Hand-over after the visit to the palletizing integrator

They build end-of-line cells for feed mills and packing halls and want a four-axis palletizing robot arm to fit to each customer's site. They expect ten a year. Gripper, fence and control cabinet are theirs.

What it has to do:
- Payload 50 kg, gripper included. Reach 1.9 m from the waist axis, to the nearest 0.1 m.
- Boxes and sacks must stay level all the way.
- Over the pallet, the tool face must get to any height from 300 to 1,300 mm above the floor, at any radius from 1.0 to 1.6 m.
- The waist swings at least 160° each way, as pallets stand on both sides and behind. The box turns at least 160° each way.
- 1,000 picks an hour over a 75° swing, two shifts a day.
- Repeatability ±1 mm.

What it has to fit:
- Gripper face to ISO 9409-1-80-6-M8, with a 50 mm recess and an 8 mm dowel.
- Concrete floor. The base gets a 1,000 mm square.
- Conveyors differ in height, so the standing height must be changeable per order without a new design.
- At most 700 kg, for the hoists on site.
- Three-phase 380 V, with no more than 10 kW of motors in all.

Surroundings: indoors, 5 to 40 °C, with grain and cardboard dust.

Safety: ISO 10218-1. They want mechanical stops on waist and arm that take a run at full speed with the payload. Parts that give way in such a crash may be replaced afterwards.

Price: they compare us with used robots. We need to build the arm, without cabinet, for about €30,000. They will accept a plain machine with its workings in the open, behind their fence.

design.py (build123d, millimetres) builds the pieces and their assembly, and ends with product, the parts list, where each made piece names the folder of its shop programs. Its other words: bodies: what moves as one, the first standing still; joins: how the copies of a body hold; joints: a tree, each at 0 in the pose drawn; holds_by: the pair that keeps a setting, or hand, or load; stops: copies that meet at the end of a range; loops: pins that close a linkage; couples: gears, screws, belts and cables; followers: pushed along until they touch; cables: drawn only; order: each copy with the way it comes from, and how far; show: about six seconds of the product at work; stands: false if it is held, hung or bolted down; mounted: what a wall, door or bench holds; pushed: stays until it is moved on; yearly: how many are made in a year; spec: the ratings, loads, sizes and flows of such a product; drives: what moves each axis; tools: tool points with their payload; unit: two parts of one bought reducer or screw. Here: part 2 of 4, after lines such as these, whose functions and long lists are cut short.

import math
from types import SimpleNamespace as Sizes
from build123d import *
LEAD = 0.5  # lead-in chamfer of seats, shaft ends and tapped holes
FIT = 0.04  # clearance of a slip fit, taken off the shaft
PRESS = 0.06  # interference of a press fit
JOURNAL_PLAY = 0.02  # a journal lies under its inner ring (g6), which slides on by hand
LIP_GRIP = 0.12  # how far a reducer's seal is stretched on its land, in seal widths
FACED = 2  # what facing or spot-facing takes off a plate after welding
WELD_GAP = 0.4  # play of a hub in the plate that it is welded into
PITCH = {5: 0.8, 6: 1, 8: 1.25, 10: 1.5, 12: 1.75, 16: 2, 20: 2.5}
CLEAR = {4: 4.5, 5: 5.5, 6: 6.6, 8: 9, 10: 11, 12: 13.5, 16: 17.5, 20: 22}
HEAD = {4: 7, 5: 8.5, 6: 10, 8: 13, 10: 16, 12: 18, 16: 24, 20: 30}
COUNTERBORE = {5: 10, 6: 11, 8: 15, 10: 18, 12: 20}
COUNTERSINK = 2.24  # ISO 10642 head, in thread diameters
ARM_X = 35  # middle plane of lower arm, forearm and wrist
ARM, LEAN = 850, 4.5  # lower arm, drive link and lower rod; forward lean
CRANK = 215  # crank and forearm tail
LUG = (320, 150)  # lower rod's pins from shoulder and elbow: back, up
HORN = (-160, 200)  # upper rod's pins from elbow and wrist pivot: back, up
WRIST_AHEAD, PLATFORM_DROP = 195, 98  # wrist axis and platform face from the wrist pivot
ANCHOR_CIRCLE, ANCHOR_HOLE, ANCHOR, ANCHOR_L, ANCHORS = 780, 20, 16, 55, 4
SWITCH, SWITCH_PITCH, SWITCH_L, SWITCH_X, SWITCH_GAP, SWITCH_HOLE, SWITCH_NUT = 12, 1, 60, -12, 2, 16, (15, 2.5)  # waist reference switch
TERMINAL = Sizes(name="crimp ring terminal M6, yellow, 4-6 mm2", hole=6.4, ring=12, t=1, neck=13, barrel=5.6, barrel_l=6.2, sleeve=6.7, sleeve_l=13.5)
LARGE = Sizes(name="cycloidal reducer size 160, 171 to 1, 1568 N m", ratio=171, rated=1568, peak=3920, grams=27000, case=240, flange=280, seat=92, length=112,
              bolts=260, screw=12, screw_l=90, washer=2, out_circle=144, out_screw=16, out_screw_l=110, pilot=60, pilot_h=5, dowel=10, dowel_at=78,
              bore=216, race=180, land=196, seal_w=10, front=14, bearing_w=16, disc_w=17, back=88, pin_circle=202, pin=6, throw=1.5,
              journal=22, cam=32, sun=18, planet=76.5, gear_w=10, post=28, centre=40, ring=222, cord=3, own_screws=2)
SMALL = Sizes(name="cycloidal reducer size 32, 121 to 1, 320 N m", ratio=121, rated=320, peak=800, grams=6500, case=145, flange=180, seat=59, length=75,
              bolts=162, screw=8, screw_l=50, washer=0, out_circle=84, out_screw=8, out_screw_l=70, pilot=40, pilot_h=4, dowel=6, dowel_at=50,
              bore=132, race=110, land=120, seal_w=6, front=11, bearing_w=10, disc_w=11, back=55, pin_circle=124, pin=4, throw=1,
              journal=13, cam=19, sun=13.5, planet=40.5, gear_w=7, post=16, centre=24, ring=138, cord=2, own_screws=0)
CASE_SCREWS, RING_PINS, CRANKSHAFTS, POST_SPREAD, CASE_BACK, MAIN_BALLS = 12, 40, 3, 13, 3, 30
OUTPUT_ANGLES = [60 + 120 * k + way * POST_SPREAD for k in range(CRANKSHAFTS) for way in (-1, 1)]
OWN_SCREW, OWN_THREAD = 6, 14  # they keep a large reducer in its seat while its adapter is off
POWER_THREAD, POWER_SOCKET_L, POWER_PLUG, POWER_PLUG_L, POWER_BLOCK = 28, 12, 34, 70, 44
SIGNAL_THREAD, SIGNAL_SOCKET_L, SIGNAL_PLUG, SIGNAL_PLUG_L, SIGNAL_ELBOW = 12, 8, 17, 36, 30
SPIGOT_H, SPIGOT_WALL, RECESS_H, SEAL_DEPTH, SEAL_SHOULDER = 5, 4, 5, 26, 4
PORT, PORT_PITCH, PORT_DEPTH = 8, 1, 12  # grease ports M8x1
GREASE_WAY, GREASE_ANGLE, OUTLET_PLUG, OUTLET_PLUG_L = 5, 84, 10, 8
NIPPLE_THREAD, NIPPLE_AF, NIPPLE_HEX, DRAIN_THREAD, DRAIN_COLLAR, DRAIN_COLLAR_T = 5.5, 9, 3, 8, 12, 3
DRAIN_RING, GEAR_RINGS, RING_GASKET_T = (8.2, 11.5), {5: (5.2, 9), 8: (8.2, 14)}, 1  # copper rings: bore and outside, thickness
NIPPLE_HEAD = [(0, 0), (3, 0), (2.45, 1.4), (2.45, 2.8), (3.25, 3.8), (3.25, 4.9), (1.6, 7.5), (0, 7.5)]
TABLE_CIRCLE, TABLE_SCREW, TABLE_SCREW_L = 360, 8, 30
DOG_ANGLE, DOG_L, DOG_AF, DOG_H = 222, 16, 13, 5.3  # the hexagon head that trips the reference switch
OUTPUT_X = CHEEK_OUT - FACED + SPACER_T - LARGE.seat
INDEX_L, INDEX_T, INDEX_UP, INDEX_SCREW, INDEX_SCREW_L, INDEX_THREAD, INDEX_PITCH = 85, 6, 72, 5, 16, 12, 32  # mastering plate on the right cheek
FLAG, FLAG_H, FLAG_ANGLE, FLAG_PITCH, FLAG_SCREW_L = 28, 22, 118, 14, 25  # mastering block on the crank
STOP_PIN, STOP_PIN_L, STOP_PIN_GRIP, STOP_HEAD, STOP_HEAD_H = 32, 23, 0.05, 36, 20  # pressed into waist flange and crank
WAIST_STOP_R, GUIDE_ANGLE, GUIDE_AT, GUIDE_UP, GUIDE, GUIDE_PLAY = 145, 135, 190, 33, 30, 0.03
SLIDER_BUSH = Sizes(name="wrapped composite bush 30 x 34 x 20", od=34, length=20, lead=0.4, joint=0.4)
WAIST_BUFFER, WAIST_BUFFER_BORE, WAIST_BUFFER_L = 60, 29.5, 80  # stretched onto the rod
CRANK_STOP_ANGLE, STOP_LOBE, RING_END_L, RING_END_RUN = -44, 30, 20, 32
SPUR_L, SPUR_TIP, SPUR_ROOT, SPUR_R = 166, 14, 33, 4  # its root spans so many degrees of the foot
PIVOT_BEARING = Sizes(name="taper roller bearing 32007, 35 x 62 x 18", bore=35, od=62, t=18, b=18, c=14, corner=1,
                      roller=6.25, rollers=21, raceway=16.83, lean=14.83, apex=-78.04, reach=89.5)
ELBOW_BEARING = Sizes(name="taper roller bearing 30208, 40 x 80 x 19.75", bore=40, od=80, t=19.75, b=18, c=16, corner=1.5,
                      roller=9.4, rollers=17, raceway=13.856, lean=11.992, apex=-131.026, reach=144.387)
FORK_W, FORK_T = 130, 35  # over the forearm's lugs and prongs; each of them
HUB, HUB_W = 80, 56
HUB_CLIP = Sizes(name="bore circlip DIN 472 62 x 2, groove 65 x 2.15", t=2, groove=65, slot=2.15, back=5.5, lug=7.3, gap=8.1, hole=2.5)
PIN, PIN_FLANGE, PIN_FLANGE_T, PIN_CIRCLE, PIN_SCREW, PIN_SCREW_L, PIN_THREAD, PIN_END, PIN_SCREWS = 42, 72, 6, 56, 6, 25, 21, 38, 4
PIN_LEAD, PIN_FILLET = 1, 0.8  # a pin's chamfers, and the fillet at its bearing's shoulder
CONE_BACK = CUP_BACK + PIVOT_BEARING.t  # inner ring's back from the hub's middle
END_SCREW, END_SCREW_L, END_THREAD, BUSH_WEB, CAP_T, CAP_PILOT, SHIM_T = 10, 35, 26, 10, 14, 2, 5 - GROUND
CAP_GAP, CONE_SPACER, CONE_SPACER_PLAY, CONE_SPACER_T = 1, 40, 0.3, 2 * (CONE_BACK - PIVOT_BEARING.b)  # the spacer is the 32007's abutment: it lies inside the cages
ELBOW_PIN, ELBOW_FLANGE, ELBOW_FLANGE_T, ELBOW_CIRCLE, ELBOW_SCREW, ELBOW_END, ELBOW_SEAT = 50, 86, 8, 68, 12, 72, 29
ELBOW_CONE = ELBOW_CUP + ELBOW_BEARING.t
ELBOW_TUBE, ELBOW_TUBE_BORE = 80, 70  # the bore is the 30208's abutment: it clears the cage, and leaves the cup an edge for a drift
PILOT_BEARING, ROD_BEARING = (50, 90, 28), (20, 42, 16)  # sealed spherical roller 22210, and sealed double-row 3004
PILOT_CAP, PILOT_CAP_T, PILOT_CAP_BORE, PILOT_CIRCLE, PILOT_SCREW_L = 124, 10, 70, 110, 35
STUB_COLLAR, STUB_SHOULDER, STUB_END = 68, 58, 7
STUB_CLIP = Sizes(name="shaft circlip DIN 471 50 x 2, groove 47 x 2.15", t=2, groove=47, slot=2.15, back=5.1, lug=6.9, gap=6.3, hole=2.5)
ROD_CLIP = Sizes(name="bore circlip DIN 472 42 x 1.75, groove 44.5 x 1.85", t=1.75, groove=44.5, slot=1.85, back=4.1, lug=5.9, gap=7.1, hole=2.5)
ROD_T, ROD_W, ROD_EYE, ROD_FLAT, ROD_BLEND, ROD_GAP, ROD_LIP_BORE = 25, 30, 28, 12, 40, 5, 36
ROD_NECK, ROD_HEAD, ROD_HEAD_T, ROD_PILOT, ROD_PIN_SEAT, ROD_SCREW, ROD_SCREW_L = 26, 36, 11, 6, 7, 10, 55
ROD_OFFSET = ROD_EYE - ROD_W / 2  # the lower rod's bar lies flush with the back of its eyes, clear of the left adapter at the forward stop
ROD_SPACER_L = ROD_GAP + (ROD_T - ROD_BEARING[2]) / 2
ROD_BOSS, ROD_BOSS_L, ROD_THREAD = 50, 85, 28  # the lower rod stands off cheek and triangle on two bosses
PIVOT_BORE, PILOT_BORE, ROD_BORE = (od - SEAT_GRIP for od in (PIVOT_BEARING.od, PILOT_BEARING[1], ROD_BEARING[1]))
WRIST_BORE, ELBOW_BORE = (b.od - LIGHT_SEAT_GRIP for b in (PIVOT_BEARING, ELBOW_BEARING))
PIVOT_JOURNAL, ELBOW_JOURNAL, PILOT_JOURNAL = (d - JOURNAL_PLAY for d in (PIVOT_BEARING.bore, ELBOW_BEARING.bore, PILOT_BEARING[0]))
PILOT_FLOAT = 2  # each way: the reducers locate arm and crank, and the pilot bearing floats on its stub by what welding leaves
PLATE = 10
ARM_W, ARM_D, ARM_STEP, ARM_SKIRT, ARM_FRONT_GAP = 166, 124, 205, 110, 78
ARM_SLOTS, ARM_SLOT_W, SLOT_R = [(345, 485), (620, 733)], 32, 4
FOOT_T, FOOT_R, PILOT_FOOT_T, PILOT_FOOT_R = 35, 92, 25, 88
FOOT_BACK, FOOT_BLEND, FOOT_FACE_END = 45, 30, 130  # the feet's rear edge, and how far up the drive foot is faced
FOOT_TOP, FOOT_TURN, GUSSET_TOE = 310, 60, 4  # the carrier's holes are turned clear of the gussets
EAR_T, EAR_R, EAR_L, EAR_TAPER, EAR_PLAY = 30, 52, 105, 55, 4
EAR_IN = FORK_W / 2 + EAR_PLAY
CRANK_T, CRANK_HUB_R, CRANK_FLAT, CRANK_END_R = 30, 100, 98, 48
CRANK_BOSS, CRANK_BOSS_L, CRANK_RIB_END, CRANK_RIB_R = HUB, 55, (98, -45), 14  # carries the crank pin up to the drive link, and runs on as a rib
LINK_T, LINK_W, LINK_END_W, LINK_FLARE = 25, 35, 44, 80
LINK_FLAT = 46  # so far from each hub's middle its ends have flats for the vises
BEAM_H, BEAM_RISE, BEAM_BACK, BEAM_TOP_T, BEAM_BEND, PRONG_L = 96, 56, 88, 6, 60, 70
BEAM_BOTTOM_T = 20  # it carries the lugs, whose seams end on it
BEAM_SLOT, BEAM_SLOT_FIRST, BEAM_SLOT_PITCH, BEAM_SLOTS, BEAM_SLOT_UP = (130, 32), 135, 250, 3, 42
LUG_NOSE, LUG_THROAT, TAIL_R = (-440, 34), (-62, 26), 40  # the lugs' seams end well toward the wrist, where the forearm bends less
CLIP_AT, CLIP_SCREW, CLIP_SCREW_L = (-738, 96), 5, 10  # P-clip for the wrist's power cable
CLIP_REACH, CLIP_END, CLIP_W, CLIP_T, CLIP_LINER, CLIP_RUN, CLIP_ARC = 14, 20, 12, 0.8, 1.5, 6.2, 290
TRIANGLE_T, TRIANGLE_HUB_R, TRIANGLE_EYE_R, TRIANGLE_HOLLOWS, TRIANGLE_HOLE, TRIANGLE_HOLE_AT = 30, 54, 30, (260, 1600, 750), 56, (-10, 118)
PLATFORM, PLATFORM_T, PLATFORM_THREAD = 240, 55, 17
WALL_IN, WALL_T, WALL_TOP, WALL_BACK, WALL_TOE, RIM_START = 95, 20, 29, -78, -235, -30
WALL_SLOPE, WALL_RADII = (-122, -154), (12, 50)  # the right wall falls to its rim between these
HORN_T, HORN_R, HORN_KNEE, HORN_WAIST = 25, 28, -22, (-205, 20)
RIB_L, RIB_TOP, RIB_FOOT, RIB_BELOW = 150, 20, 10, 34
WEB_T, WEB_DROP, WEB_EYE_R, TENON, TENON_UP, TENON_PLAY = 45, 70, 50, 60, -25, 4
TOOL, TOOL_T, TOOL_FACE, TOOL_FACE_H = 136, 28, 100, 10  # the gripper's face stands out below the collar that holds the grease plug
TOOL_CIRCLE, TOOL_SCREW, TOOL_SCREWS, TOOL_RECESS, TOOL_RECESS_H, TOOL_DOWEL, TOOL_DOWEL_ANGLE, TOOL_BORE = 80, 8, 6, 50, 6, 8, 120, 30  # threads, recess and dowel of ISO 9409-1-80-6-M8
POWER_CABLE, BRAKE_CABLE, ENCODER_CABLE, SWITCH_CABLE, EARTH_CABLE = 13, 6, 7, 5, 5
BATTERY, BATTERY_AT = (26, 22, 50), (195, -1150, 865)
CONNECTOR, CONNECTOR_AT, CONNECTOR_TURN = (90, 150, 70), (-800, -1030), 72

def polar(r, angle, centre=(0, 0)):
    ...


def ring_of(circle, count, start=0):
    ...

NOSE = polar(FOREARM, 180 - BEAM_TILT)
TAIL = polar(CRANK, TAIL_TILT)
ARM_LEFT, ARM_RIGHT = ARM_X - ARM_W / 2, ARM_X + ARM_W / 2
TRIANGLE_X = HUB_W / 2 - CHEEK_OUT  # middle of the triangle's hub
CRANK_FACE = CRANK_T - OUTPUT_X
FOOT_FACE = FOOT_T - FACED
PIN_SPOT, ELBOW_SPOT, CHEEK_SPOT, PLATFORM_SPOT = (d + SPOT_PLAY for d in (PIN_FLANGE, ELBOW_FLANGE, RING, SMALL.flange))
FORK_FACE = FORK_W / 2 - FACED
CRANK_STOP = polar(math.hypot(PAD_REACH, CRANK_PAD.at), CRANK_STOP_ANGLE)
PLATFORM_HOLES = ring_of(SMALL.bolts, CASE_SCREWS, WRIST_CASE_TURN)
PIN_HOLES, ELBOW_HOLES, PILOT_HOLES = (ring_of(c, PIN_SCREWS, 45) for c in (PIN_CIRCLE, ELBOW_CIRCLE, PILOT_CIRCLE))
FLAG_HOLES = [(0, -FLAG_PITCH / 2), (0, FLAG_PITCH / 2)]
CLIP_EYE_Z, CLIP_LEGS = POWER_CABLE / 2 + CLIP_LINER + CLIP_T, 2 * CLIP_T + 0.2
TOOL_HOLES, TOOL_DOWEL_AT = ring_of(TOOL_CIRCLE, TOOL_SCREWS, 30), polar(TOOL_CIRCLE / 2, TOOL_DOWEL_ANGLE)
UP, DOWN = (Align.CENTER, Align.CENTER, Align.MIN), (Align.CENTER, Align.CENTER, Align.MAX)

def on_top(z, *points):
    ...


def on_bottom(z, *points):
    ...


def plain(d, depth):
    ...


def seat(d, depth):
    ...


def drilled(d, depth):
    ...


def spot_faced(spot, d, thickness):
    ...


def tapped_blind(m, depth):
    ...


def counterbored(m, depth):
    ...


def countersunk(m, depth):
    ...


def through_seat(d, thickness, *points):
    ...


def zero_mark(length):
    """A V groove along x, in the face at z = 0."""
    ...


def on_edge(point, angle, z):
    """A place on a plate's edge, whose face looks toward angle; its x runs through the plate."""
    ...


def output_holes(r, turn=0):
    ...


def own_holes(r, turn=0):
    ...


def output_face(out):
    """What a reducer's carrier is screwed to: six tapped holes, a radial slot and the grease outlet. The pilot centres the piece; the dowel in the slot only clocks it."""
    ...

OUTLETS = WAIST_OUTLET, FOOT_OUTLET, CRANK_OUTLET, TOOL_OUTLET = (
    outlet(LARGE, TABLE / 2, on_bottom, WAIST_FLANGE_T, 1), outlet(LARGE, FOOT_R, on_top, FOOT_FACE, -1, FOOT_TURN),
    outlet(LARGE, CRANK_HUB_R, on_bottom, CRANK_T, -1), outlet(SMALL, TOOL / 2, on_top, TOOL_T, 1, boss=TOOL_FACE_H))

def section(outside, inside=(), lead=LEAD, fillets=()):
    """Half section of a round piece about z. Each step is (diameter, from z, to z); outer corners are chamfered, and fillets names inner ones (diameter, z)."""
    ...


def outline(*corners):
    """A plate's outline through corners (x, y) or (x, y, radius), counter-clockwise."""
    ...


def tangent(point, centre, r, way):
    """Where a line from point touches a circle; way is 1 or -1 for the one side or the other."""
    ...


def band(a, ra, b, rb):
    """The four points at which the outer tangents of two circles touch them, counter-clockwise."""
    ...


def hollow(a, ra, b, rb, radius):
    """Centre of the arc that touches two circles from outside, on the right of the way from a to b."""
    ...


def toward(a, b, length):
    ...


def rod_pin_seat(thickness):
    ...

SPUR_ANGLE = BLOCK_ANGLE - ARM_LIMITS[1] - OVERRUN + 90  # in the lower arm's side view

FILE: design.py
def foot_outline(r, top):
    """Stepped for the front plate, and drawn in behind to clear the crank's boss."""
    chin = (-ARM_D / 2, ARM_SKIRT)
    with BuildSketch() as foot:
        Circle(r)
        Polygon(tangent(chin, (0, 0), r, 1), (FOOT_BACK, 0), (FOOT_BACK, top), (PLATE - ARM_D / 2, top), (PLATE - ARM_D / 2, ARM_SKIRT), chin, align=None)
        fillet(foot.vertices().sort_by_distance((FOOT_BACK, r, 0))[0], FOOT_BLEND)
    return foot.sketch


def drive_foot_outline():
    """Its spur ends the shoulder's travel forward."""
    tip = polar(SPUR_L, SPUR_ANGLE)
    with BuildSketch() as foot:
        add(foot_outline(FOOT_R, FOOT_TOP))
        add(outline((0, 0), polar(FOOT_R, SPUR_ANGLE - SPUR_ROOT), (*polar(SPUR_TIP, SPUR_ANGLE - 90, tip), SPUR_R), (*tip, SPUR_R)))
        fillet(foot.vertices().sort_by_distance((*polar(FOOT_R, SPUR_ANGLE), 0))[0], SPUR_R)
    return foot.sketch


def make_drive_foot():
    with BuildPart() as foot:
        extrude(drive_foot_outline(), FOOT_T)
        with on_top(FOOT_FACE, (0, FOOT_FACE_END)):
            Box(4 * FOOT_R, 4 * FOOT_R, FACED, align=(Align.CENTER, Align.MAX, Align.MIN), mode=Mode.SUBTRACT)
        with on_top(FOOT_FACE):
            seat(LARGE.pilot, FOOT_FACE)
        output_face(FOOT_OUTLET)
    return foot.part


def make_pilot_foot():
    """Bored through from outside the arm; the bearing lies flush with that face."""
    with BuildPart() as foot:
        extrude(foot_outline(PILOT_FOOT_R, ARM_STEP), PILOT_FOOT_T)
        with on_bottom(0):
            seat(PILOT_BORE, PILOT_FOOT_T)
        with on_bottom(0, *PILOT_HOLES):
            countersunk(PIN_SCREW, PILOT_FOOT_T)
    return foot.part


def make_pilot_cap():
    """The bearing's outer ring centres it, and has its shoulder in it."""
    recess = PILOT_BEARING[2] - PILOT_FOOT_T
    with BuildPart() as cap:
        revolve(section([(PILOT_CAP, 0, PILOT_CAP_T)], [(PILOT_BEARING[1] + 2 * FIT, 0, recess), (PILOT_CAP_BORE, recess, PILOT_CAP_T)]), Axis.Z)
        with on_top(PILOT_CAP_T, *PILOT_HOLES):
            seat(PIN_SCREW, PILOT_CAP_T)
    return cap.part


def ear_outline():
    front, back = (-ARM_D / 2, -EAR_TAPER), (ARM_D / 2, -EAR_TAPER)
    with BuildSketch() as ear:
        Circle(EAR_R)
        Polygon((-ARM_D / 2, -EAR_L), (ARM_D / 2, -EAR_L), back, tangent(back, (0, 0), EAR_R, 1), tangent(front, (0, 0), EAR_R, -1), front, align=None)
    return ear.sketch


def make_right_ear():
    with BuildPart() as ear:
        extrude(ear_outline(), EAR_T)
        with on_top(EAR_T):
            seat(ELBOW_PIN, EAR_T)
    return ear.part


def make_left_ear():
    with BuildPart() as ear:
        extrude(ear_outline(), EAR_T)
        with on_bottom(0):
            spot_faced(ELBOW_SPOT, ELBOW_PIN, EAR_T)
        with on_bottom(FACED, *ELBOW_HOLES):
            tapped_blind(PIN_SCREW, PIN_THREAD)
    return ear.part


# ================================================================ crank and drive link
def crank_outline():
    with BuildSketch() as crank:
        Circle(CRANK_HUB_R)
        Polygon(*band((0, 0), CRANK_HUB_R, (CRANK, 0), CRANK_END_R), align=None)
        with Locations((CRANK, 0)):
            Circle(CRANK_END_R)
        Polygon(*band((0, 0), CRANK_HUB_R - STOP_LOBE, CRANK_STOP, STOP_LOBE), align=None)
        with Locations(CRANK_STOP):
            Circle(STOP_LOBE)
        with Locations(Location(polar(CRANK_FLAT, FLAG_ANGLE), FLAG_ANGLE)):
            Rectangle(FLAG, CRANK_HUB_R, align=(Align.MIN, Align.CENTER), mode=Mode.SUBTRACT)
    return crank.sketch


FLAG_SEAT = on_edge(polar(CRANK_FLAT, FLAG_ANGLE), FLAG_ANGLE, CRANK_T / 2)
CRANK_PIN_HOLES = [(CRANK + x, y) for x, y in PIN_HOLES]


def make_crank():
    with BuildPart() as crank:
        extrude(crank_outline(), CRANK_T)
        through_seat(LARGE.pilot, CRANK_T)
        output_face(CRANK_OUTLET)
        with on_bottom(0, CRANK_STOP):
            seat(STOP_PIN, CRANK_T)
        with on_bottom(0, (CRANK, 0)):
            seat(PIN, CRANK_T)
        with on_bottom(0, *CRANK_PIN_HOLES):
            tapped_blind(PIN_SCREW, PIN_THREAD)
        with Locations(FLAG_SEAT), Locations(*FLAG_HOLES):
            tapped_blind(INDEX_SCREW, INDEX_THREAD)
    return crank.part


def crank_boss_outline():
    """The rib keeps to the crank's lower side, clear of the arm's pilot foot."""
    with BuildSketch() as boss:
        Polygon(*band((CRANK, 0), CRANK_BOSS / 2, CRANK_RIB_END, CRANK_RIB_R), align=None)
        with Locations((CRANK, 0)):
            Circle(CRANK_BOSS / 2)
        with Locations(CRANK_RIB_END):
            Circle(CRANK_RIB_R)
    return boss.sketch


def make_crank_boss():
    with BuildPart() as boss:
        extrude(crank_boss_outline(), CRANK_BOSS_L)
        with on_bottom(0, (CRANK, 0)):
            plain(PIN, CRANK_BOSS_L)
    return boss.part


def make_index_block():
    with BuildPart() as block:
        Box(FLAG, FLAG, FLAG_H, align=UP)
        with on_top(FLAG_H, *FLAG_HOLES):
            counterbored(INDEX_SCREW, FLAG_H)
        with on_top(FLAG_H):
            zero_mark(FLAG)
    return block.part


STUB_SEAT = ARM_LEFT - PILOT_FLOAT - CRANK_FACE  # the journal's shoulder from the crank's face
STUB_GROOVE = STUB_SEAT + PILOT_BEARING[2] + 2 * PILOT_FLOAT


def make_crank_stub():
    d, groove = PILOT_JOURNAL, STUB_GROOVE
    with BuildPart() as stub:
        revolve(section([(LARGE.pilot + PRESS, LARGE.pilot_h + 1 - CRANK_T, 0), (STUB_COLLAR, 0, STUB_SEAT / 2), (STUB_SHOULDER, STUB_SEAT / 2, STUB_SEAT),
                         (d, STUB_SEAT, groove + STUB_END)]), Axis.Z)
        revolve(section([(d, groove, groove + STUB_CLIP.slot)], [(STUB_CLIP.groove, groove, groove + STUB_CLIP.slot)], 0), Axis.Z, mode=Mode.SUBTRACT)
    return stub.part


def make_drive_link():
    """A straight bar; its ends flare into saddles for the hubs."""
    end, half = LINK_END_W / 2, LINK_W / 2
    edge = [(end, 0), (end, LINK_FLAT), (half, LINK_FLARE, 200), (half, ARM - LINK_FLARE, 200), (end, ARM - LINK_FLAT), (end, ARM)]
    with BuildPart() as link:
        with BuildSketch():
            add(outline(*edge, *[(-x, *rest) for x, *rest in edge[::-1]]))
            with Locations((0, 0), (0, ARM)):
                Circle(HUB / 2, mode=Mode.SUBTRACT)
        extrude(amount=LINK_T)
    return link.part


# ================================================================ pivots, about z from the middle of their bearings
def hub(bore):
    """Bored through in one pass; a circlip in the middle stands between the outer rings, with a shim ring on each side."""
    end, slot = HUB_W / 2, HUB_CLIP.slot / 2
    with BuildPart() as part:
        revolve(section([(HUB, -end, end)], [(bore, -end, end)]), Axis.Z)
        with on_top(slot):
            plain(HUB_CLIP.groove, HUB_CLIP.slot)
    return part.part


def make_pivot_hub():
    return hub(PIVOT_BORE)


def make_wrist_hub():
    return hub(WRIST_BORE)


def shim_outline(bore, screw):
    with BuildSketch() as shim:
        Circle(bore / 2 - LEAD)
        Circle(CLEAR[screw] / 2 + LEAD, mode=Mode.SUBTRACT)
    return shim.sketch


def shim(bore, screw):
    """In a fork it lies between the pin's end and the bush, and is ground to the thickness that sets the bearings' preload."""
    with BuildPart() as part:
        extrude(shim_outline(bore, screw), SHIM_T)
    return part.part


def make_fork_shim():
    return shim(PIVOT_BEARING.bore, END_SCREW)


def make_elbow_spacer():
    return shim(ELBOW_BEARING.bore, ELBOW_SCREW)


def pivot_spacer_outline():
    with BuildSketch() as spacer:
        Circle(CONE_SPACER / 2)
        Circle((PIVOT_BEARING.bore + CONE_SPACER_PLAY) / 2, mode=Mode.SUBTRACT)
    return spacer.sketch


def make_pivot_spacer():
    """On an overhung pin the inner rings are clamped solid on it, and stiffen the journal; it is ground to set their preload."""
    with BuildPart() as spacer:
        extrude(pivot_spacer_outline(), CONE_SPACER_T)
    return spacer.part


def flanged_pin(face, end):
    with BuildPart() as pin:
        revolve(section([(PIN_FLANGE, -face - PIN_FLANGE_T, -face), (PIN - FIT, -face, -CONE_BACK), (PIVOT_JOURNAL, -CONE_BACK, end)],
                        lead=PIN_LEAD, fillets=[(PIVOT_JOURNAL, -CONE_BACK)]), Axis.Z)
        with on_top(end):
            tapped_blind(END_SCREW, END_THREAD)
        with on_bottom(-face - PIN_FLANGE_T, *PIN_HOLES):
            countersunk(PIN_SCREW, PIN_FLANGE_T)
    return pin.part


CRANK_PIN_FACE, SHORT_END = ARM_X + OUTPUT_X, CONE_BACK + CAP_PILOT


def make_fork_pin():
    return flanged_pin(FORK_FACE, PIN_END)


def make_crank_pin():
    return flanged_pin(CRANK_PIN_FACE, SHORT_END)


def clamp_bush(d, bore, start, shaft_end, end, screw):
    """Carries the pin's end in the far prong, and presses on the near inner ring until it meets the shim."""
    web = shaft_end + SHIM_T
    with BuildPart() as bush:
        revolve(section([(d - FIT, start, end)], [(bore + FIT, start, web), (CLEAR[screw], web, web + BUSH_WEB), (COUNTERBORE[screw] + 4, web + BUSH_WEB, end)]), Axis.Z)
    return bush.part


def make_fork_bush():
    return clamp_bush(PIN, PIVOT_BEARING.bore, CONE_BACK, PIN_END, FORK_FACE - 1, END_SCREW)


def make_elbow_bush():
    return clamp_bush(ELBOW_PIN, ELBOW_BEARING.bore, ELBOW_CONE, ELBOW_END, EAR_IN + EAR_T - 3, ELBOW_SCREW)


def make_end_cap():
    with BuildPart() as cap:
        revolve(section([(PIN - FIT, 0, CAP_T)]), Axis.Z)
        with on_bottom(0):
            seat(PIVOT_BEARING.bore + FIT, CAP_PILOT + CAP_GAP)
        with on_top(CAP_T):
            countersunk(END_SCREW, CAP_T)
    return cap.part


ELBOW_FACE = FACED - EAR_IN - EAR_T
ELBOW_STUB = TRIANGLE_X - ARM_X  # middle of the triangle's bearings on the shaft


def make_elbow_shaft():
    """Carries the forearm between the ears, and the triangle on its left end."""
    flange = ELBOW_FACE - ELBOW_FLANGE_T
    with BuildPart() as shaft:
        revolve(section([(PIVOT_JOURNAL, ELBOW_STUB - SHORT_END, ELBOW_STUB + CONE_BACK), (PIN - FIT, ELBOW_STUB + CONE_BACK, flange),
                         (ELBOW_FLANGE, flange, ELBOW_FACE), (ELBOW_PIN - FIT, ELBOW_FACE, -ELBOW_CONE), (ELBOW_JOURNAL, -ELBOW_CONE, ELBOW_END)],
                        lead=PIN_LEAD, fillets=[(PIVOT_JOURNAL, ELBOW_STUB + CONE_BACK), (ELBOW_JOURNAL, -ELBOW_CONE)]), Axis.Z)
        with on_top(ELBOW_END):
            tapped_blind(ELBOW_SCREW, END_THREAD)
        with on_bottom(ELBOW_STUB - SHORT_END):
            tapped_blind(END_SCREW, END_THREAD)
        with on_bottom(flange, *ELBOW_HOLES):
            countersunk(PIN_SCREW, ELBOW_FLANGE_T)
    return shaft.part


def make_wrist_cover():
    with BuildPart() as cover:
        Cylinder(PIN_FLANGE / 2, FACED + PLATE, align=UP)
        with on_top(FACED + PLATE, *PIN_HOLES):
            countersunk(PIN_SCREW, FACED + PLATE)
    return cover.part


# ================================================================ forearm, about the elbow axis
BEAM_FRONT = NOSE[0] + PRONG_L  # where top and bottom plate end


def forearm_side_outline():
    with BuildSketch() as side:
        add(outline((NOSE[0], BEAM_RISE), (BEAM_BACK, BEAM_RISE), (BEAM_BACK, BEAM_RISE + BEAM_H, BEAM_BEND + BEAM_TOP_T), (NOSE[0], BEAM_RISE + BEAM_H)))
        with Locations(NOSE):
            Circle(BEAM_H / 2)
            Circle(PIN_SPOT / 2 + 1, mode=Mode.SUBTRACT)
        with Locations(*[(-BEAM_SLOT_FIRST - k * BEAM_SLOT_PITCH, BEAM_RISE + BEAM_SLOT_UP) for k in range(BEAM_SLOTS)]):
            RectangleRounded(*BEAM_SLOT, SLOT_R, mode=Mode.SUBTRACT)
    return side.sketch


def make_forearm_side():
    with BuildPart() as side:
        extrude(forearm_side_outline(), PLATE)
        with on_top(PLATE, CLIP_AT):
            seat(CLIP_SCREW, PLATE)
    return side.part


def make_forearm_bottom():
    with BuildPart() as bottom:
        Box(BEAM_BACK - BEAM_FRONT, FORK_W, BEAM_BOTTOM_T, align=(Align.MIN, Align.CENTER, Align.MIN))
    return bottom.part


BEAM_TOP, BEAM_FLOOR = BEAM_RISE + BEAM_H, BEAM_RISE + BEAM_BOTTOM_T


def make_forearm_top():
    under, inner = BEAM_TOP - BEAM_TOP_T, BEAM_BACK - BEAM_TOP_T
    with BuildPart() as plate:
        extrude(outline((BEAM_FRONT, under), (inner, under, BEAM_BEND), (inner, BEAM_FLOOR),
                        (BEAM_BACK, BEAM_FLOOR), (BEAM_BACK, BEAM_TOP, BEAM_BEND + BEAM_TOP_T), (BEAM_FRONT, BEAM_TOP)), FORK_W, dir=(0, 0, 1))
    return plate.part


def prong_outline():
    with BuildSketch() as prong:
        Circle(BEAM_H / 2)
        Rectangle(PRONG_L, BEAM_H, align=(Align.MIN, Align.CENTER))
    return prong.sketch


def make_forearm_prong():
    with BuildPart() as prong:
        extrude(prong_outline(), FORK_T)
        with on_top(FORK_T):
            spot_faced(PIN_SPOT, PIN, FORK_T)
        with on_top(FORK_T - FACED, *PIN_HOLES):
            tapped_blind(PIN_SCREW, PIN_THREAD)
    return prong.part


def lug_outline():
    with BuildSketch() as lug:
        Circle(BEAM_RISE)
        Polygon(*band((0, 0), BEAM_RISE, TAIL, TAIL_R), align=None)
        with Locations(TAIL):
            Circle(TAIL_R)
        add(outline((LUG_NOSE[0], BEAM_RISE), LUG_NOSE, (*LUG_THROAT, 15), tangent(LUG_THROAT, (0, 0), BEAM_RISE, 1), (0, 0), (0, BEAM_RISE)))
    return lug.sketch


TAIL_HOLES = [(TAIL[0] + x, TAIL[1] + y) for x, y in PIN_HOLES]


def forearm_lug(face, z):
    with BuildPart() as lug:
        extrude(lug_outline(), FORK_T)
        with face(z):
            seat(ELBOW_BORE, ELBOW_SEAT)
            plain(ELBOW_TUBE_BORE, FORK_T)
        if face is on_bottom:
            with face(z, TAIL):
                spot_faced(PIN_SPOT, PIN, FORK_T)
            with face(FACED, *TAIL_HOLES):
                tapped_blind(PIN_SCREW, PIN_THREAD)
        else:
            with face(z, TAIL):
                seat(PIN, FORK_T)
    return lug.part


def make_left_lug():
    return forearm_lug(on_bottom, 0)


def make_right_lug():
    return forearm_lug(on_top, FORK_T)


ELBOW_TUBE_L = FORK_W - 2 * FORK_T


def make_elbow_tube():
    with BuildPart() as tube:
        with BuildSketch():
            Circle(ELBOW_TUBE / 2)
            Circle(ELBOW_TUBE_BORE / 2, mode=Mode.SUBTRACT)
        extrude(amount=ELBOW_TUBE_L / 2, both=True)
    return tube.part


# ================================================================ levelling linkage
def triangle_outline():
    bosses = [(HORN, TRIANGLE_EYE_R), ((0, 0), TRIANGLE_HUB_R), (LUG, TRIANGLE_EYE_R)]
    sides = [(a, ra, b, rb, hollow(a, ra, b, rb, r), r) for (a, ra), (b, rb), r in zip(bosses, bosses[1:] + bosses[:1], TRIANGLE_HOLLOWS)]
    with BuildSketch() as triangle:
        with BuildLine():
            for (a, ra, b, rb, centre, r), following in zip(sides, sides[1:] + sides[:1]):
                edge = RadiusArc(toward(a, centre, ra), toward(b, centre, rb), r)
                TangentArc(edge @ 1, toward(b, following[4], rb), tangent=edge % 1)
        make_face()
        Circle((HUB + WELD_GAP) / 2, mode=Mode.SUBTRACT)
    return triangle.sketch


def make_triangle():
    with BuildPart() as triangle:
        extrude(triangle_outline(), TRIANGLE_T, dir=(0, 0, 1))
        with on_top(TRIANGLE_T, TRIANGLE_HOLE_AT):
            plain(TRIANGLE_HOLE, TRIANGLE_T)
        with on_top(TRIANGLE_T, HORN):
            rod_pin_seat(TRIANGLE_T)
    return triangle.part


def make_rod_boss():
    with BuildPart() as boss:
        revolve(section([(ROD_BOSS, 0, ROD_BOSS_L)]), Axis.Z)
        with on_top(ROD_BOSS_L):
            rod_pin_seat(ROD_THREAD)
            drilled(ROD_SCREW - PITCH[ROD_SCREW], ROD_THREAD + 3 * PITCH[ROD_SCREW])
    return boss.part


ROD_EYES, ROD_SEAT = [(0, 0), (ARM, 0)], (ROD_T + ROD_BEARING[2]) / 2


def rod_outline(offset):
    with BuildSketch() as rod:
        with Locations((0, offset)):
            Rectangle(ARM, ROD_W, align=(Align.MIN, Align.CENTER))
        with Locations((ROD_FLAT / 2, 0), (ARM - ROD_FLAT / 2, 0)):  # flats on the eyes for the vises
            SlotCenterToCenter(ROD_FLAT, 2 * ROD_EYE)
        fillet(rod.vertices().filter_by(lambda v: abs(v.Y) < ROD_EYE - 1), ROD_BLEND)
    return rod.sketch


def levelling_rod(offset):
    with BuildPart() as rod:
        extrude(rod_outline(offset), ROD_T)
        with on_top(ROD_T, *ROD_EYES):
            seat(ROD_BORE, ROD_SEAT)
            plain(ROD_LIP_BORE, ROD_T)
        with on_top(ROD_SEAT + ROD_CLIP.slot, *ROD_EYES):
            plain(ROD_CLIP.groove, ROD_CLIP.slot)
    return rod.part


def make_levelling_rod():
    return levelling_rod(0)


def make_lower_levelling_rod():
    return levelling_rod(ROD_OFFSET)


ROD_CLAMP = ROD_SPACER_L + ROD_BEARING[2]  # the pin's shoulder from the plate that carries it
ROD_PIN_TOP = ROD_GAP + ROD_T + 1 + ROD_HEAD_T
ROD_SCREW_Z = ROD_PIN_TOP - ROD_SCREW - 1


def make_rod_pin():
    head = ROD_PIN_TOP - ROD_HEAD_T
    with BuildPart() as pin:
        revolve(section([(ROD_BEARING[0] - JOURNAL_PLAY, -ROD_PILOT, ROD_CLAMP), (ROD_NECK, ROD_CLAMP, head), (ROD_HEAD, head, ROD_PIN_TOP)]), Axis.Z)
        with on_top(ROD_PIN_TOP):
            plain(CLEAR[ROD_SCREW], ROD_PIN_TOP + ROD_PILOT)
            plain(COUNTERBORE[ROD_SCREW], ROD_PIN_TOP - ROD_SCREW_Z)
    return pin.part


def make_rod_spacer():
    end = ROD_SPACER_L / 2
    with BuildPart() as spacer:
        revolve(section([(ROD_NECK, -end, end)], [(ROD_BEARING[0] + 0.2, -end, end)]), Axis.Z)
    return spacer.part

# ================================================================ wrist; its walls are drawn about the wrist pivot
def make_wrist_platform():
    """Spot-faced and bored for the reducer in one setting after welding; the cut also takes back the walls' inner seams, clear of the flange"""
    with BuildPart() as platform:
        revolve(section([(PLATFORM, -PLATFORM_T, 0)], [(SMALL.case, -PLATFORM_T, 0)]), Axis.Z)
        spot_faced(PLATFORM_SPOT, SMALL.case, PLATFORM_T)
        with on_top(-FACED, *PLATFORM_HOLES):
            seat(SMALL.screw, PLATFORM_THREAD)
            plain(SMALL.screw - PITCH[SMALL.screw], PLATFORM_T)
        with on_bottom(-PLATFORM_T, (-PLATFORM / 2, 0)):
            zero_mark(PLATFORM)
    return platform.part


HORN_FRONT_ANGLE = math.degrees(math.atan2(*[b - a for a, b in zip(HORN_WAIST, tangent(HORN_WAIST, HORN, HORN_R, -1))][::-1]))


def horn_outline():
    back = (WALL_BACK, WALL_TOP)
    with BuildSketch() as horn:
        add(outline((WALL_TOE, -PLATFORM_DROP), (WALL_BACK, -PLATFORM_DROP), back, tangent(back, HORN, HORN_R, 1), tangent(HORN_WAIST, HORN, HORN_R, -1),
                    HORN_WAIST, (*polar(-25, HORN_FRONT_ANGLE, HORN_WAIST), 40), (WALL_TOE, HORN_KNEE, 10)))
        with Locations(HORN):
            Circle(HORN_R)
    return horn.sketch


def make_wrist_horn():
    with BuildPart() as horn:
        extrude(horn_outline(), HORN_T)
        with on_bottom(0, HORN):
            rod_pin_seat(HORN_T)
    return horn.part


def make_horn_rib():
    with BuildPart() as rib:
        extrude(outline((0, 0), (RIB_L, 0), (RIB_L, RIB_TOP, 3), (0, RIB_FOOT, 3)), PLATE)
    return rib.part


def wall_outline():
    rim = WALL_T - PLATFORM_DROP
    return outline((-WRIST_AHEAD, -PLATFORM_DROP), (WALL_BACK, -PLATFORM_DROP), (WALL_BACK, WALL_TOP), (WALL_SLOPE[0], WALL_TOP, WALL_RADII[0]),
                   (WALL_SLOPE[1], rim, WALL_RADII[1]), (-WRIST_AHEAD, rim))


def make_wrist_wall():
    with BuildPart() as wall:
        extrude(wall_outline(), WALL_T)
    return wall.part


def make_wrist_rim():
    """Carries the wall on round the platform's edge."""
    with BuildPart() as rim:
        with BuildSketch():
            Circle(PLATFORM / 2 - LEAD)
            Circle(WALL_IN, mode=Mode.SUBTRACT)
            Polygon((0, 0), polar(PLATFORM, RIM_START), (PLATFORM, 0), align=None, mode=Mode.INTERSECT)
        extrude(amount=WALL_T)
    return rim.part


def make_wrist_back():
    with BuildPart() as back:
        with BuildSketch():
            Rectangle(2 * WALL_IN, WALL_TOP + PLATFORM_DROP, align=(Align.CENTER, Align.MIN))
            with Locations((0, PLATFORM_DROP + TENON_UP)):
                Rectangle(WEB_T + WELD_GAP, TENON + TENON_PLAY, mode=Mode.SUBTRACT)
        extrude(amount=WALL_T)
    return back.part


def make_wrist_web():
    """A closed eye round the hub; its tenon passes through the wrist's back, and is welded on both sides."""
    top, bottom = (WALL_BACK, WALL_TOP), (WALL_BACK, -WEB_DROP)
    with BuildPart() as web:
        with BuildSketch():
            Circle(WEB_EYE_R)
            Polygon(bottom, tangent(bottom, (0, 0), WEB_EYE_R, 1), tangent(top, (0, 0), WEB_EYE_R, -1), top, align=None)
            with Locations((WALL_BACK, TENON_UP)):
                Rectangle(WALL_T, TENON, align=(Align.MAX, Align.CENTER))
            Circle((HUB + WELD_GAP) / 2, mode=Mode.SUBTRACT)
        extrude(amount=WEB_T)
    return web.part


def make_tool_flange():
    with BuildPart() as flange:
        revolve(section([(TOOL_FACE, 0, TOOL_FACE_H), (TOOL, TOOL_FACE_H, TOOL_T)], [(TOOL_RECESS, 0, TOOL_RECESS_H), (TOOL_BORE, TOOL_RECESS_H, TOOL_T - SMALL.pilot_h - 1),
                                              (SMALL.pilot, TOOL_T - SMALL.pilot_h - 1, TOOL_T)]), Axis.Z)
        output_face(TOOL_OUTLET)
        with Locations(on_edge((-TOOL / 2, 0), 180, TOOL_T / 2)):
            zero_mark(TOOL_T)
        with on_bottom(0, *TOOL_HOLES):
            seat(TOOL_SCREW, TOOL_T)
        with on_bottom(0, TOOL_DOWEL_AT):
            seat(TOOL_DOWEL, TOOL_T)
    return flange.part


# ================================================================ standard parts
def round_part(outside, inside=(), lead=0):
    with BuildPart() as part:
        revolve(section(outside, inside, lead), Axis.Z)
    return part.part


def hex_socket(af, z, depth):
    extrude(Face(Wire.make_polygon([(*polar(af / math.sqrt(3), 60 * k), z) for k in range(6)])), depth, dir=(0, 0, -1), mode=Mode.SUBTRACT)


def make_cap_screw(m, length):  # ISO 4762
    with BuildPart() as screw:
        revolve(section([(m, -length, 0), (HEAD[m], 0, m)], lead=0), Axis.Z)
        chamfer(screw.edges().group_by(Axis.Z)[0] + screw.edges().group_by(Axis.Z)[-1], 0.07 * m)
        hex_socket({4: 3, 5: 4, 6: 5, 8: 6, 10: 8, 12: 10, 16: 14, 20: 17}[m], m, 0.55 * m)
    return screw.part


def make_flat_screw(m, length):  # ISO 10642
    rim = COUNTERSINK * m / 2
    with BuildPart() as screw:
        with BuildSketch(Plane.XZ):
            Polygon((0, -length), (0.4 * m, -length), (m / 2, 0.1 * m - length), (m / 2, m / 2 - rim), (rim, 0), (0, 0), align=None)
        revolve(axis=Axis.Z)
        hex_socket({5: 3, 6: 4, 10: 6}[m], 0, 0.44 * m)
    return screw.part


def make_switch_dog():  # ISO 4017
    with BuildPart() as screw:
        Cylinder(TABLE_SCREW / 2, DOG_L, align=DOWN)
        chamfer(screw.edges().group_by(Axis.Z)[0], LEAD)
        with BuildSketch():
            RegularPolygon(DOG_AF / 2, 6, major_radius=False)
        extrude(amount=DOG_H)
    return screw.part


def make_buffer_stud(b):
    return round_part([(b.stud, -b.stud_l, 0), (b.d, 0, b.plate)], lead=LEAD)


def make_buffer(b):
    return round_part([(b.d, b.plate, b.height)], lead=1)


def make_waist_buffer():
    return round_part([(WAIST_BUFFER, 0, WAIST_BUFFER_L)], [(WAIST_BUFFER_BORE, 0, WAIST_BUFFER_L)], 1)


def make_pad_layer(pad, start, end, hole=0):
    """One layer of a bonded pad: base plate, polyurethane or face plate."""
    with BuildPart() as layer:
        with BuildSketch(Plane.XY.offset(start)):
            RectangleRounded(pad.width, pad.length, 2)
            if hole:
                with Locations(*pad.holes):
                    Circle(hole / 2, mode=Mode.SUBTRACT)
        extrude(amount=end - start)
    return layer.part


def make_slider_bush():
    b = SLIDER_BUSH
    with BuildPart() as bush:
        revolve(section([(b.od, 0, b.length)], [(GUIDE, 0, b.length)], b.lead), Axis.Z)
        Box(b.od, b.joint, b.length, align=(Align.MIN, Align.CENTER, Align.MIN), mode=Mode.SUBTRACT)
    return bush.part


def make_nut(m, af, height):
    with BuildPart() as nut:
        with BuildSketch():
            RegularPolygon(af / 2, 6, major_radius=False)
            Circle(m / 2, mode=Mode.SUBTRACT)
        extrude(amount=height)
    return nut.part


def make_washer(bore, d, thickness):
    return round_part([(d, 0, thickness)], [(bore, 0, thickness)])


def make_gear_ring(m):
    """Keeps the grease from following the end screw to the motor."""
    return make_washer(*GEAR_RINGS[m.end_screw], RING_GASKET_T)


def make_anchor():
    return round_part([(ANCHOR, 0, ANCHOR_L)], lead=1)


def make_reference_switch():
    return round_part([(SWITCH, -SWITCH_L, 0)], lead=LEAD)


def make_dowel(d):  # ISO 2338, twice as long as thick
    return round_part([(d, 0, 2 * d)], lead=d / 10)


def make_key(width, height, length):  # DIN 6885 A
    with BuildPart() as key:
        with BuildSketch():
            SlotOverall(length, width)
        extrude(amount=height)
    return key.part


def make_o_ring(r):
    with BuildPart() as ring:
        Torus((r.ring + r.cord) / 2, r.cord / 2)
    return ring.part


def make_shaft_seal(d, od, w):
    """The air side lies on z = 0, the lip faces the grease at +z."""
    r, h = d / 2, (od - d) / 2
    case = [(0.93, 0), (1, 0.1), (1, 0.9), (0.93, 1), (0.76, 1), (0.72, 0.95), (0.72, 0.28)]
    lip = [(0.3, 0.28), (0.25, 0.42), (0.4, 0.6), (0.4, 0.85), (0.23, 0.95), (0, 0.72), (0.2, 0.28), (0.22, 0)]
    with BuildPart() as seal:
        with BuildSketch(Plane.XZ):
            Polygon(*[(r + a * h, b * w) for a, b in case], *[(r + a * w, b * w) for a, b in lip], align=None)
        revolve(axis=Axis.Z)
    return seal.part


def make_bearing_ring(d, od, w, outer):
    """One ring of a sealed bearing; the outer one stands with its seals, and with its balls or rollers, which run in the inner one's groove."""
    land, groove = d + 0.32 * (od - d), d + 0.2 * (od - d)
    gap, start, end = (0.5, 0.27 * w, 0.73 * w) if outer else (0, 0.25 * w, 0.75 * w)
    split_at = [(land + gap, 0, start), (groove + gap, start, end), (land + gap, end, w)]
    return round_part([(od, 0, w)], split_at, 0.3) if outer else round_part(split_at, [(d, 0, w)], 0.3)


def make_taper_cup(b):
    slope = math.tan(math.radians(b.raceway))
    with BuildPart() as cup:
        Cylinder(b.od / 2, b.c, align=UP)
        fillet(cup.edges().filter_by(GeomType.CIRCLE).sort_by(Axis.Z)[0], b.corner)
        Cone(FIT - b.apex * slope, FIT + (b.c - b.apex) * slope, b.c, align=UP, mode=Mode.SUBTRACT)
    return cup.part


def make_taper_cone(b):
    """Inner ring with its rollers and cage."""
    taper = math.radians(b.raceway - b.lean)
    slope, length = math.tan(math.radians(b.lean) - taper), 0.68 * b.b
    low, high = b.t - 0.87 * b.b, b.t - 0.19 * b.b
    r_low, r_high = ((z - b.apex) * slope + 0.05 for z in (low, high))
    cage, flare, sheet = (b.bore + b.od) / 4 + 0.2 * b.roller, 0.41 * b.b * math.tan(math.radians(b.lean)), 0.12 * b.roller
    with BuildPart() as cone:
        with on_top((low + high) / 2):
            Cone(cage - flare, cage + flare, 0.82 * b.b)
            Cone(cage - flare - sheet, cage + flare - sheet, 0.82 * b.b, mode=Mode.SUBTRACT)
        with Locations(*[Rot(0, 0, 360 * k / b.rollers) * Pos(0, 0, b.apex) * Rot(0, b.lean, 0) * Pos(0, 0, b.reach) for k in range(b.rollers)]):
            Cone((b.reach - length / 2) * math.tan(taper), (b.reach + length / 2) * math.tan(taper), length)
        with BuildSketch(Plane.XZ):
            Polygon((b.bore / 2, b.t - b.b), (r_low + sheet, b.t - b.b), (r_low + sheet, low), (r_low, low), (r_high, high),
                    (r_high + 0.35 * b.roller, high), (r_high + 0.35 * b.roller, b.t), (b.bore / 2, b.t), align=None)
        revolve(axis=Axis.Z)
        fillet(cone.edges().filter_by(GeomType.CIRCLE).group_by(Axis.Z)[-1].sort_by(SortBy.RADIUS)[0], b.corner)
    return cone.part


def make_shaft_circlip(c):
    inner, across = c.groove / 2, c.gap / 2 + c.hole
    with BuildPart() as clip:
        with BuildSketch() as flat:
            with Locations((0, 0.2 * c.back)):
                Circle(inner + 0.8 * c.back)
            with Locations((-across, -0.6 * inner), (across, -0.6 * inner)):
                Rectangle(2 * c.hole, inner + c.lug, align=(Align.CENTER, Align.MAX))
            Circle(inner + c.lug, mode=Mode.INTERSECT)
            Circle(inner, mode=Mode.SUBTRACT)
            Rectangle(c.gap, inner + 2 * c.lug, align=(Align.CENTER, Align.MAX), mode=Mode.SUBTRACT)
            fillet(flat.vertices(), 0.15 * c.back)
            with Locations(*[(way * across, -math.sqrt((inner + c.lug - c.hole) ** 2 - across ** 2)) for way in (-1, 1)]):
                Circle(c.hole / 2, mode=Mode.SUBTRACT)
        extrude(amount=c.t)
    return clip.part


def make_bore_circlip(c):
    outer = c.groove / 2
    reach, across = outer - c.lug + c.hole, c.gap / 2 + c.hole
    turn = math.asin(across / reach)
    with BuildPart() as clip:
        with BuildSketch() as flat:
            Circle(outer + c.back)
            with Locations((0, -0.2 * c.back)):
                Circle(outer - 0.8 * c.back, mode=Mode.SUBTRACT)
            with Locations(Rot(0, 0, math.degrees(turn)) * Pos(-c.gap / 4, -outer)):
                Rectangle(2 * c.hole + c.gap / 2, 2 * c.lug)
            mirror(about=Plane.YZ)
            Circle(outer, mode=Mode.INTERSECT)
            Rectangle(c.gap, 2 * outer, align=(Align.CENTER, Align.MAX), mode=Mode.SUBTRACT)
            fillet(flat.vertices(), 0.2 * c.back)
            with Locations(*[(way * across, -reach * math.cos(turn)) for way in (-1, 1)]):
                Circle(c.hole / 2, mode=Mode.SUBTRACT)
        extrude(amount=c.t)
    return clip.part


def make_grease_nipple():  # DIN 71412 A
    with BuildPart() as nipple:
        Cylinder(PORT / 2, NIPPLE_THREAD, align=DOWN)
        chamfer(nipple.edges().group_by(Axis.Z)[0], 0.6)
        with BuildSketch():
            RegularPolygon(NIPPLE_AF / 2, 6, major_radius=False, rotation=30)
        extrude(amount=NIPPLE_HEX)
        with BuildSketch(Plane.XZ), Locations((0, NIPPLE_HEX)):
            Polygon(*NIPPLE_HEAD, align=None)
        revolve(axis=Axis.Z)
        with on_top(NIPPLE_HEX + NIPPLE_HEAD[-1][1]):
            Cylinder(1, 1, mode=Mode.SUBTRACT)
            with on_top(-0.9):
                Sphere(0.9)
        with on_top(NIPPLE_HEX):
            plain(2.5, NIPPLE_THREAD + NIPPLE_HEX)
    return nipple.part


def make_drain_plug():  # DIN 908
    with BuildPart() as plug:
        revolve(section([(PORT, -DRAIN_THREAD, 0), (DRAIN_COLLAR, 0, DRAIN_COLLAR_T)]), Axis.Z)
        hex_socket(PORT / 2, DRAIN_COLLAR_T, PORT / 2)
    return plug.part


def make_outlet_plug():  # DIN 906
    with BuildPart() as plug:
        revolve(section([(OUTLET_PLUG, -OUTLET_PLUG_L, 0)]), Axis.Z)
        hex_socket(OUTLET_PLUG / 2, 0, OUTLET_PLUG_L / 2)
    return plug.part


def make_clip_band():
    r, bend = CLIP_EYE_Z - CLIP_T / 2, CLIP_LINER + CLIP_T / 2
    upper_leg = CLIP_LEGS - CLIP_T / 2
    fall = math.degrees(math.asin((CLIP_EYE_Z - upper_leg - bend) / (r + bend)))
    heel = polar(r + bend, fall)[0]
    with BuildPart() as band:
        with BuildLine(Plane.XZ) as path:
            Line((CLIP_END, CLIP_T / 2), (0, CLIP_T / 2))
            CenterArc((0, CLIP_EYE_Z), r, -90, -270 - fall)
            CenterArc((heel, upper_leg + bend), bend, 180 - fall, 90 + fall)
            Line((heel, upper_leg), (CLIP_END, upper_leg))
        with BuildSketch(Plane((CLIP_END, 0, CLIP_T / 2), (0, 1, 0), (-1, 0, 0))):
            Rectangle(CLIP_W, CLIP_T)
        sweep(path=path.line)
        with on_top(CLIP_LEGS, (CLIP_REACH, 0)):
            plain(CLIP_SCREW + 0.3, CLIP_LEGS)
        fillet(band.edges().filter_by(Axis.Z).group_by(Axis.X)[-1], 0.4 * CLIP_W)
    return band.part


def make_clip_liner():
    with BuildPart() as liner:
        with BuildSketch(Plane.YZ) as channel:
            with Locations((0, CLIP_LINER / 2)):
                Rectangle(1.2 * CLIP_W, 2 * CLIP_T + CLIP_LINER)
            with Locations((0, CLIP_T / 2)):
                Rectangle(CLIP_W + 0.1, CLIP_T + 0.1, mode=Mode.SUBTRACT)
            with Locations((0, -0.5)):
                Rectangle(CLIP_W - 4, 1.2, mode=Mode.SUBTRACT)
        extrude(amount=CLIP_RUN)
        revolve(channel.sketch, Axis((0, 0, CLIP_EYE_Z), (0, 1, 0)), CLIP_ARC)
        split(bisect_by=Plane.XY)
    return liner.part


def make_power_plug():
    """Coupling nut, body, back shell and cable clamp."""
    nut = POWER_SOCKET_L + 6
    with BuildPart() as plug:
        revolve(section([(POWER_PLUG, 0, nut), (POWER_PLUG - 4, nut, 30), (POWER_PLUG - 1, 30, 45), (POWER_PLUG - 6, 45, 58), (POWER_PLUG - 3, 58, POWER_PLUG_L)]), Axis.Z)
        with on_bottom(0):
            plain(POWER_THREAD, POWER_SOCKET_L)
    return plug.part


def make_signal_plug(angled):
    with BuildPart() as plug:
        revolve(section([(SIGNAL_PLUG, 0, 12), (SIGNAL_PLUG - 3, 12, 20), (SIGNAL_PLUG - 1, 20, SIGNAL_PLUG_L)]), Axis.Z)
        with on_bottom(0):
            plain(SIGNAL_THREAD, SIGNAL_SOCKET_L)
        if angled:
            with Locations(Location((0, 0, SIGNAL_PLUG_L - SIGNAL_PLUG / 2), (0, 90, 0))):
                Cylinder(SIGNAL_PLUG / 2 - 1, SIGNAL_ELBOW, align=UP)
    return plug.part


def make_socket_cap():
    with BuildPart() as cap:
        revolve(section([(SIGNAL_THREAD + 3, 0, SIGNAL_SOCKET_L + 3)]), Axis.Z)
        with on_bottom(0):
            plain(SIGNAL_THREAD, SIGNAL_SOCKET_L)
    return cap.part


def terminal_tube(start, d, bore):
    with BuildSketch(Plane.YZ.offset(start)) as tube, Locations((0, TERMINAL.barrel / 2)):
        Circle(d / 2)
        Circle(bore / 2, mode=Mode.SUBTRACT)
    return tube.sketch


def make_ring_terminal():
    t = TERMINAL
    with BuildPart() as terminal:
        with BuildSketch():
            Circle(t.ring / 2)
            Rectangle(t.neck - 0.2, 0.85 * t.barrel, align=(Align.MIN, Align.CENTER))
            Circle(t.hole / 2, mode=Mode.SUBTRACT)
        extrude(amount=t.t)
        extrude(terminal_tube(t.neck - 0.8, t.barrel, t.barrel - 2 * t.t), t.barrel_l)
    return terminal.part


def make_terminal_sleeve():
    with BuildPart() as sleeve:
        extrude(terminal_tube(TERMINAL.neck, TERMINAL.sleeve, TERMINAL.barrel + 0.06), TERMINAL.sleeve_l)
    return sleeve.part


def make_battery_box():
    with BuildPart() as box:
        Box(*BATTERY)
        fillet(box.edges(), 3)
        with on_top(BATTERY[2] / 2):
            plain(ENCODER_CABLE + 0.4, BATTERY[2])
    return box.part


def make_harness_connector():
    with BuildPart() as hood:
        Box(*CONNECTOR, align=UP)
        fillet(hood.edges().filter_by(Axis.X), 8)
        with Locations((-CONNECTOR[0] / 2, 0, CONNECTOR[2] / 2)):
            Box(16, CONNECTOR[1] - 20, CONNECTOR[2] - 20)
    return hood.part


# ================================================================ cycloidal reducer, as sold; cams and lobes stand out of mesh
def crank_points(r):
    return ring_of(r.sun + r.planet, CRANKSHAFTS)


def disc_room(r):
    return r.front + r.bearing_w, r.front + r.bearing_w + 2 * r.disc_w + 2


def posts(r, play):
    with BuildSketch() as kidneys:
        for k in range(CRANKSHAFTS):
            SlotArc(Edge.make_circle(r.out_circle / 2, start_angle=OUTPUT_ANGLES[2 * k], end_angle=OUTPUT_ANGLES[2 * k + 1]), r.post + 2 * play)
    return kidneys.sketch


def make_reducer_case(r):
    low, high = disc_room(r)
    with BuildPart() as case:
        revolve(section([(r.case - FIT, CASE_BACK, r.seat), (r.flange, r.seat, r.length)], [(r.bore, CASE_BACK, low), (r.pin_circle, low, high), (r.bore, high, r.length)]), Axis.Z)
        with on_top(low + 1, *ring_of(r.pin_circle, RING_PINS, 180 / RING_PINS)):
            Cylinder(r.pin / 2, high - low - 2, align=UP)
        with on_top(r.length, *ring_of(r.bolts, CASE_SCREWS)):
            plain(CLEAR[r.screw], r.length - r.seat)
        if r.own_screws:
            with on_top(r.length, *own_holes(r)):
                plain(CLEAR[OWN_SCREW], r.length - r.seat)
                plain(COUNTERBORE[OWN_SCREW], OWN_SCREW + LEAD)
        groove = r.length - 0.78 * r.cord
        revolve(section([(r.ring + 2.7 * r.cord, groove, r.length)], [(r.ring, groove, r.length)], 0), Axis.Z, mode=Mode.SUBTRACT)
    return case.part


def make_reducer_carrier(r):
    low, high = disc_room(r)
    with BuildPart() as carrier:
        revolve(section([(r.pilot - FIT, -r.pilot_h, 0), (r.land, 0, r.front), (r.race, r.front, low)]), Axis.Z)
        extrude(posts(r, 0).moved(Location((0, 0, low))), high - low, dir=(0, 0, 1))
        revolve(section([(r.race, high, r.back)], [(r.centre, high, r.back)]), Axis.Z)
        with on_top(r.back, *output_holes(r)):
            plain(CLEAR[r.out_screw], r.back)
        with on_top(r.back, *crank_points(r)):
            plain(r.journal, r.back - r.front)
        with on_bottom(0, (r.dowel_at, 0)):
            plain(r.dowel, 2 * r.dowel - r.pilot_h)
        for angle in (-GREASE_ANGLE, GREASE_ANGLE):  # grease ways from the front main bearing to the output face
            with on_bottom(0, polar(r.dowel_at, -angle)):
                plain(GREASE_WAY, r.front + GREASE_WAY + 1)
            with Locations(on_edge(polar(r.race / 2, angle), angle, r.front + (GREASE_WAY + 1) / 2)):
                plain(GREASE_WAY, r.race / 2 - r.dowel_at + 1)
    return carrier.part


def make_reducer_seal(r):
    return make_shaft_seal(r.land - 2 * LIP_GRIP * r.seal_w, r.bore, r.seal_w)


def make_main_bearing(r):
    """Outer ring and balls of an angular contact bearing; the carrier is its inner race."""
    ball = 0.75 * r.bearing_w
    with BuildPart() as bearing:
        revolve(section([(r.bore, 0, r.bearing_w)], [(r.race + 1.6 * ball, 0, r.bearing_w)]), Axis.Z)
        with on_top(r.bearing_w / 2, *ring_of(r.race + ball + 0.06, MAIN_BALLS)):
            Sphere(ball / 2)
    return bearing.part


def make_cycloid_disc(r, way):
    tip = (r.pin_circle - r.pin) / 2 - r.throw - 0.3
    lobes = RING_PINS - 1
    with BuildPart() as disc:
        with BuildSketch():
            with Locations((way * r.throw, 0)):
                Circle(tip)
                with PolarLocations(tip + r.pin - 2 * r.throw, lobes, 90 - 90 * way):
                    Circle(r.pin, mode=Mode.SUBTRACT)
                Circle(r.centre / 2, mode=Mode.SUBTRACT)
                with Locations(*crank_points(r)):
                    Circle(r.cam / 2, mode=Mode.SUBTRACT)
            add(posts(r, r.throw), mode=Mode.SUBTRACT)
        extrude(amount=r.disc_w)
    return disc.part


def make_crankshaft(r):
    """With its two cams, and its planet gear at the pitch circle."""
    low, high = disc_room(r)
    with BuildPart() as shaft:
        revolve(section([(r.journal, r.front, r.back + 2), (r.planet - 0.2, r.back + 2, r.back + 2 + r.gear_w)]), Axis.Z)
        with Locations((r.throw, 0, low + 0.5), (-r.throw, 0, high - 0.5 - r.disc_w)):
            Cylinder(r.cam / 2, r.disc_w, align=UP)
    return shaft.part


def motor_z(drive):
    return drive.reducer.length + drive.length


def key_floor(m):
    return m.shaft / 2 - 0.6 * m.key[1]


def make_input_gear(drive):
    """Sun gear at its pitch circle, on a hub that is bored and keyed for the motor's shaft."""
    r, m = drive.reducer, drive.motor
    start, shaft_end, end = r.back + 1, motor_z(drive) - m.shaft_l, motor_z(drive) - RECESS_H
    with BuildPart() as gear:
        revolve(section([(r.sun - 0.2, start, shaft_end - 8), (drive.seal[0], shaft_end - 8, end)], [(CLEAR[m.end_screw], start, shaft_end), (m.shaft, shaft_end, end)]), Axis.Z)
        with Locations((0, 0, shaft_end)):
            Box(key_floor(m) + m.key[1] + 0.3, m.key[0], m.shaft_l, align=(Align.MIN, Align.CENTER, Align.MIN), mode=Mode.SUBTRACT)
    return gear.part


# ================================================================ servo motor, as sold: flange on z = 0, sockets toward +x
def motor_inside(m):
    """Stator diameter, air gap diameter, journal, bearing diameter and width, and where the rear wall begins."""
    return round(0.78 * m.frame), round(0.46 * m.frame), m.shaft + 1, 2 * m.shaft + 4, m.flange_t, m.seam - 4


def tie_points(m):
    return ring_of(m.frame - 2 * m.tie - 2, 4, 45)


def sockets(m):
    """Power, brake and encoder socket: the faces that their plugs seat on."""
    return [Location((x, 0, z), (0, 90, 0)) for x, z in
            ((m.frame / 2 + m.power_out, m.power_z), (m.frame / 2 + 3, m.brake_z), (m.cap / 2 + 3, m.length + m.cap_l / 2))]
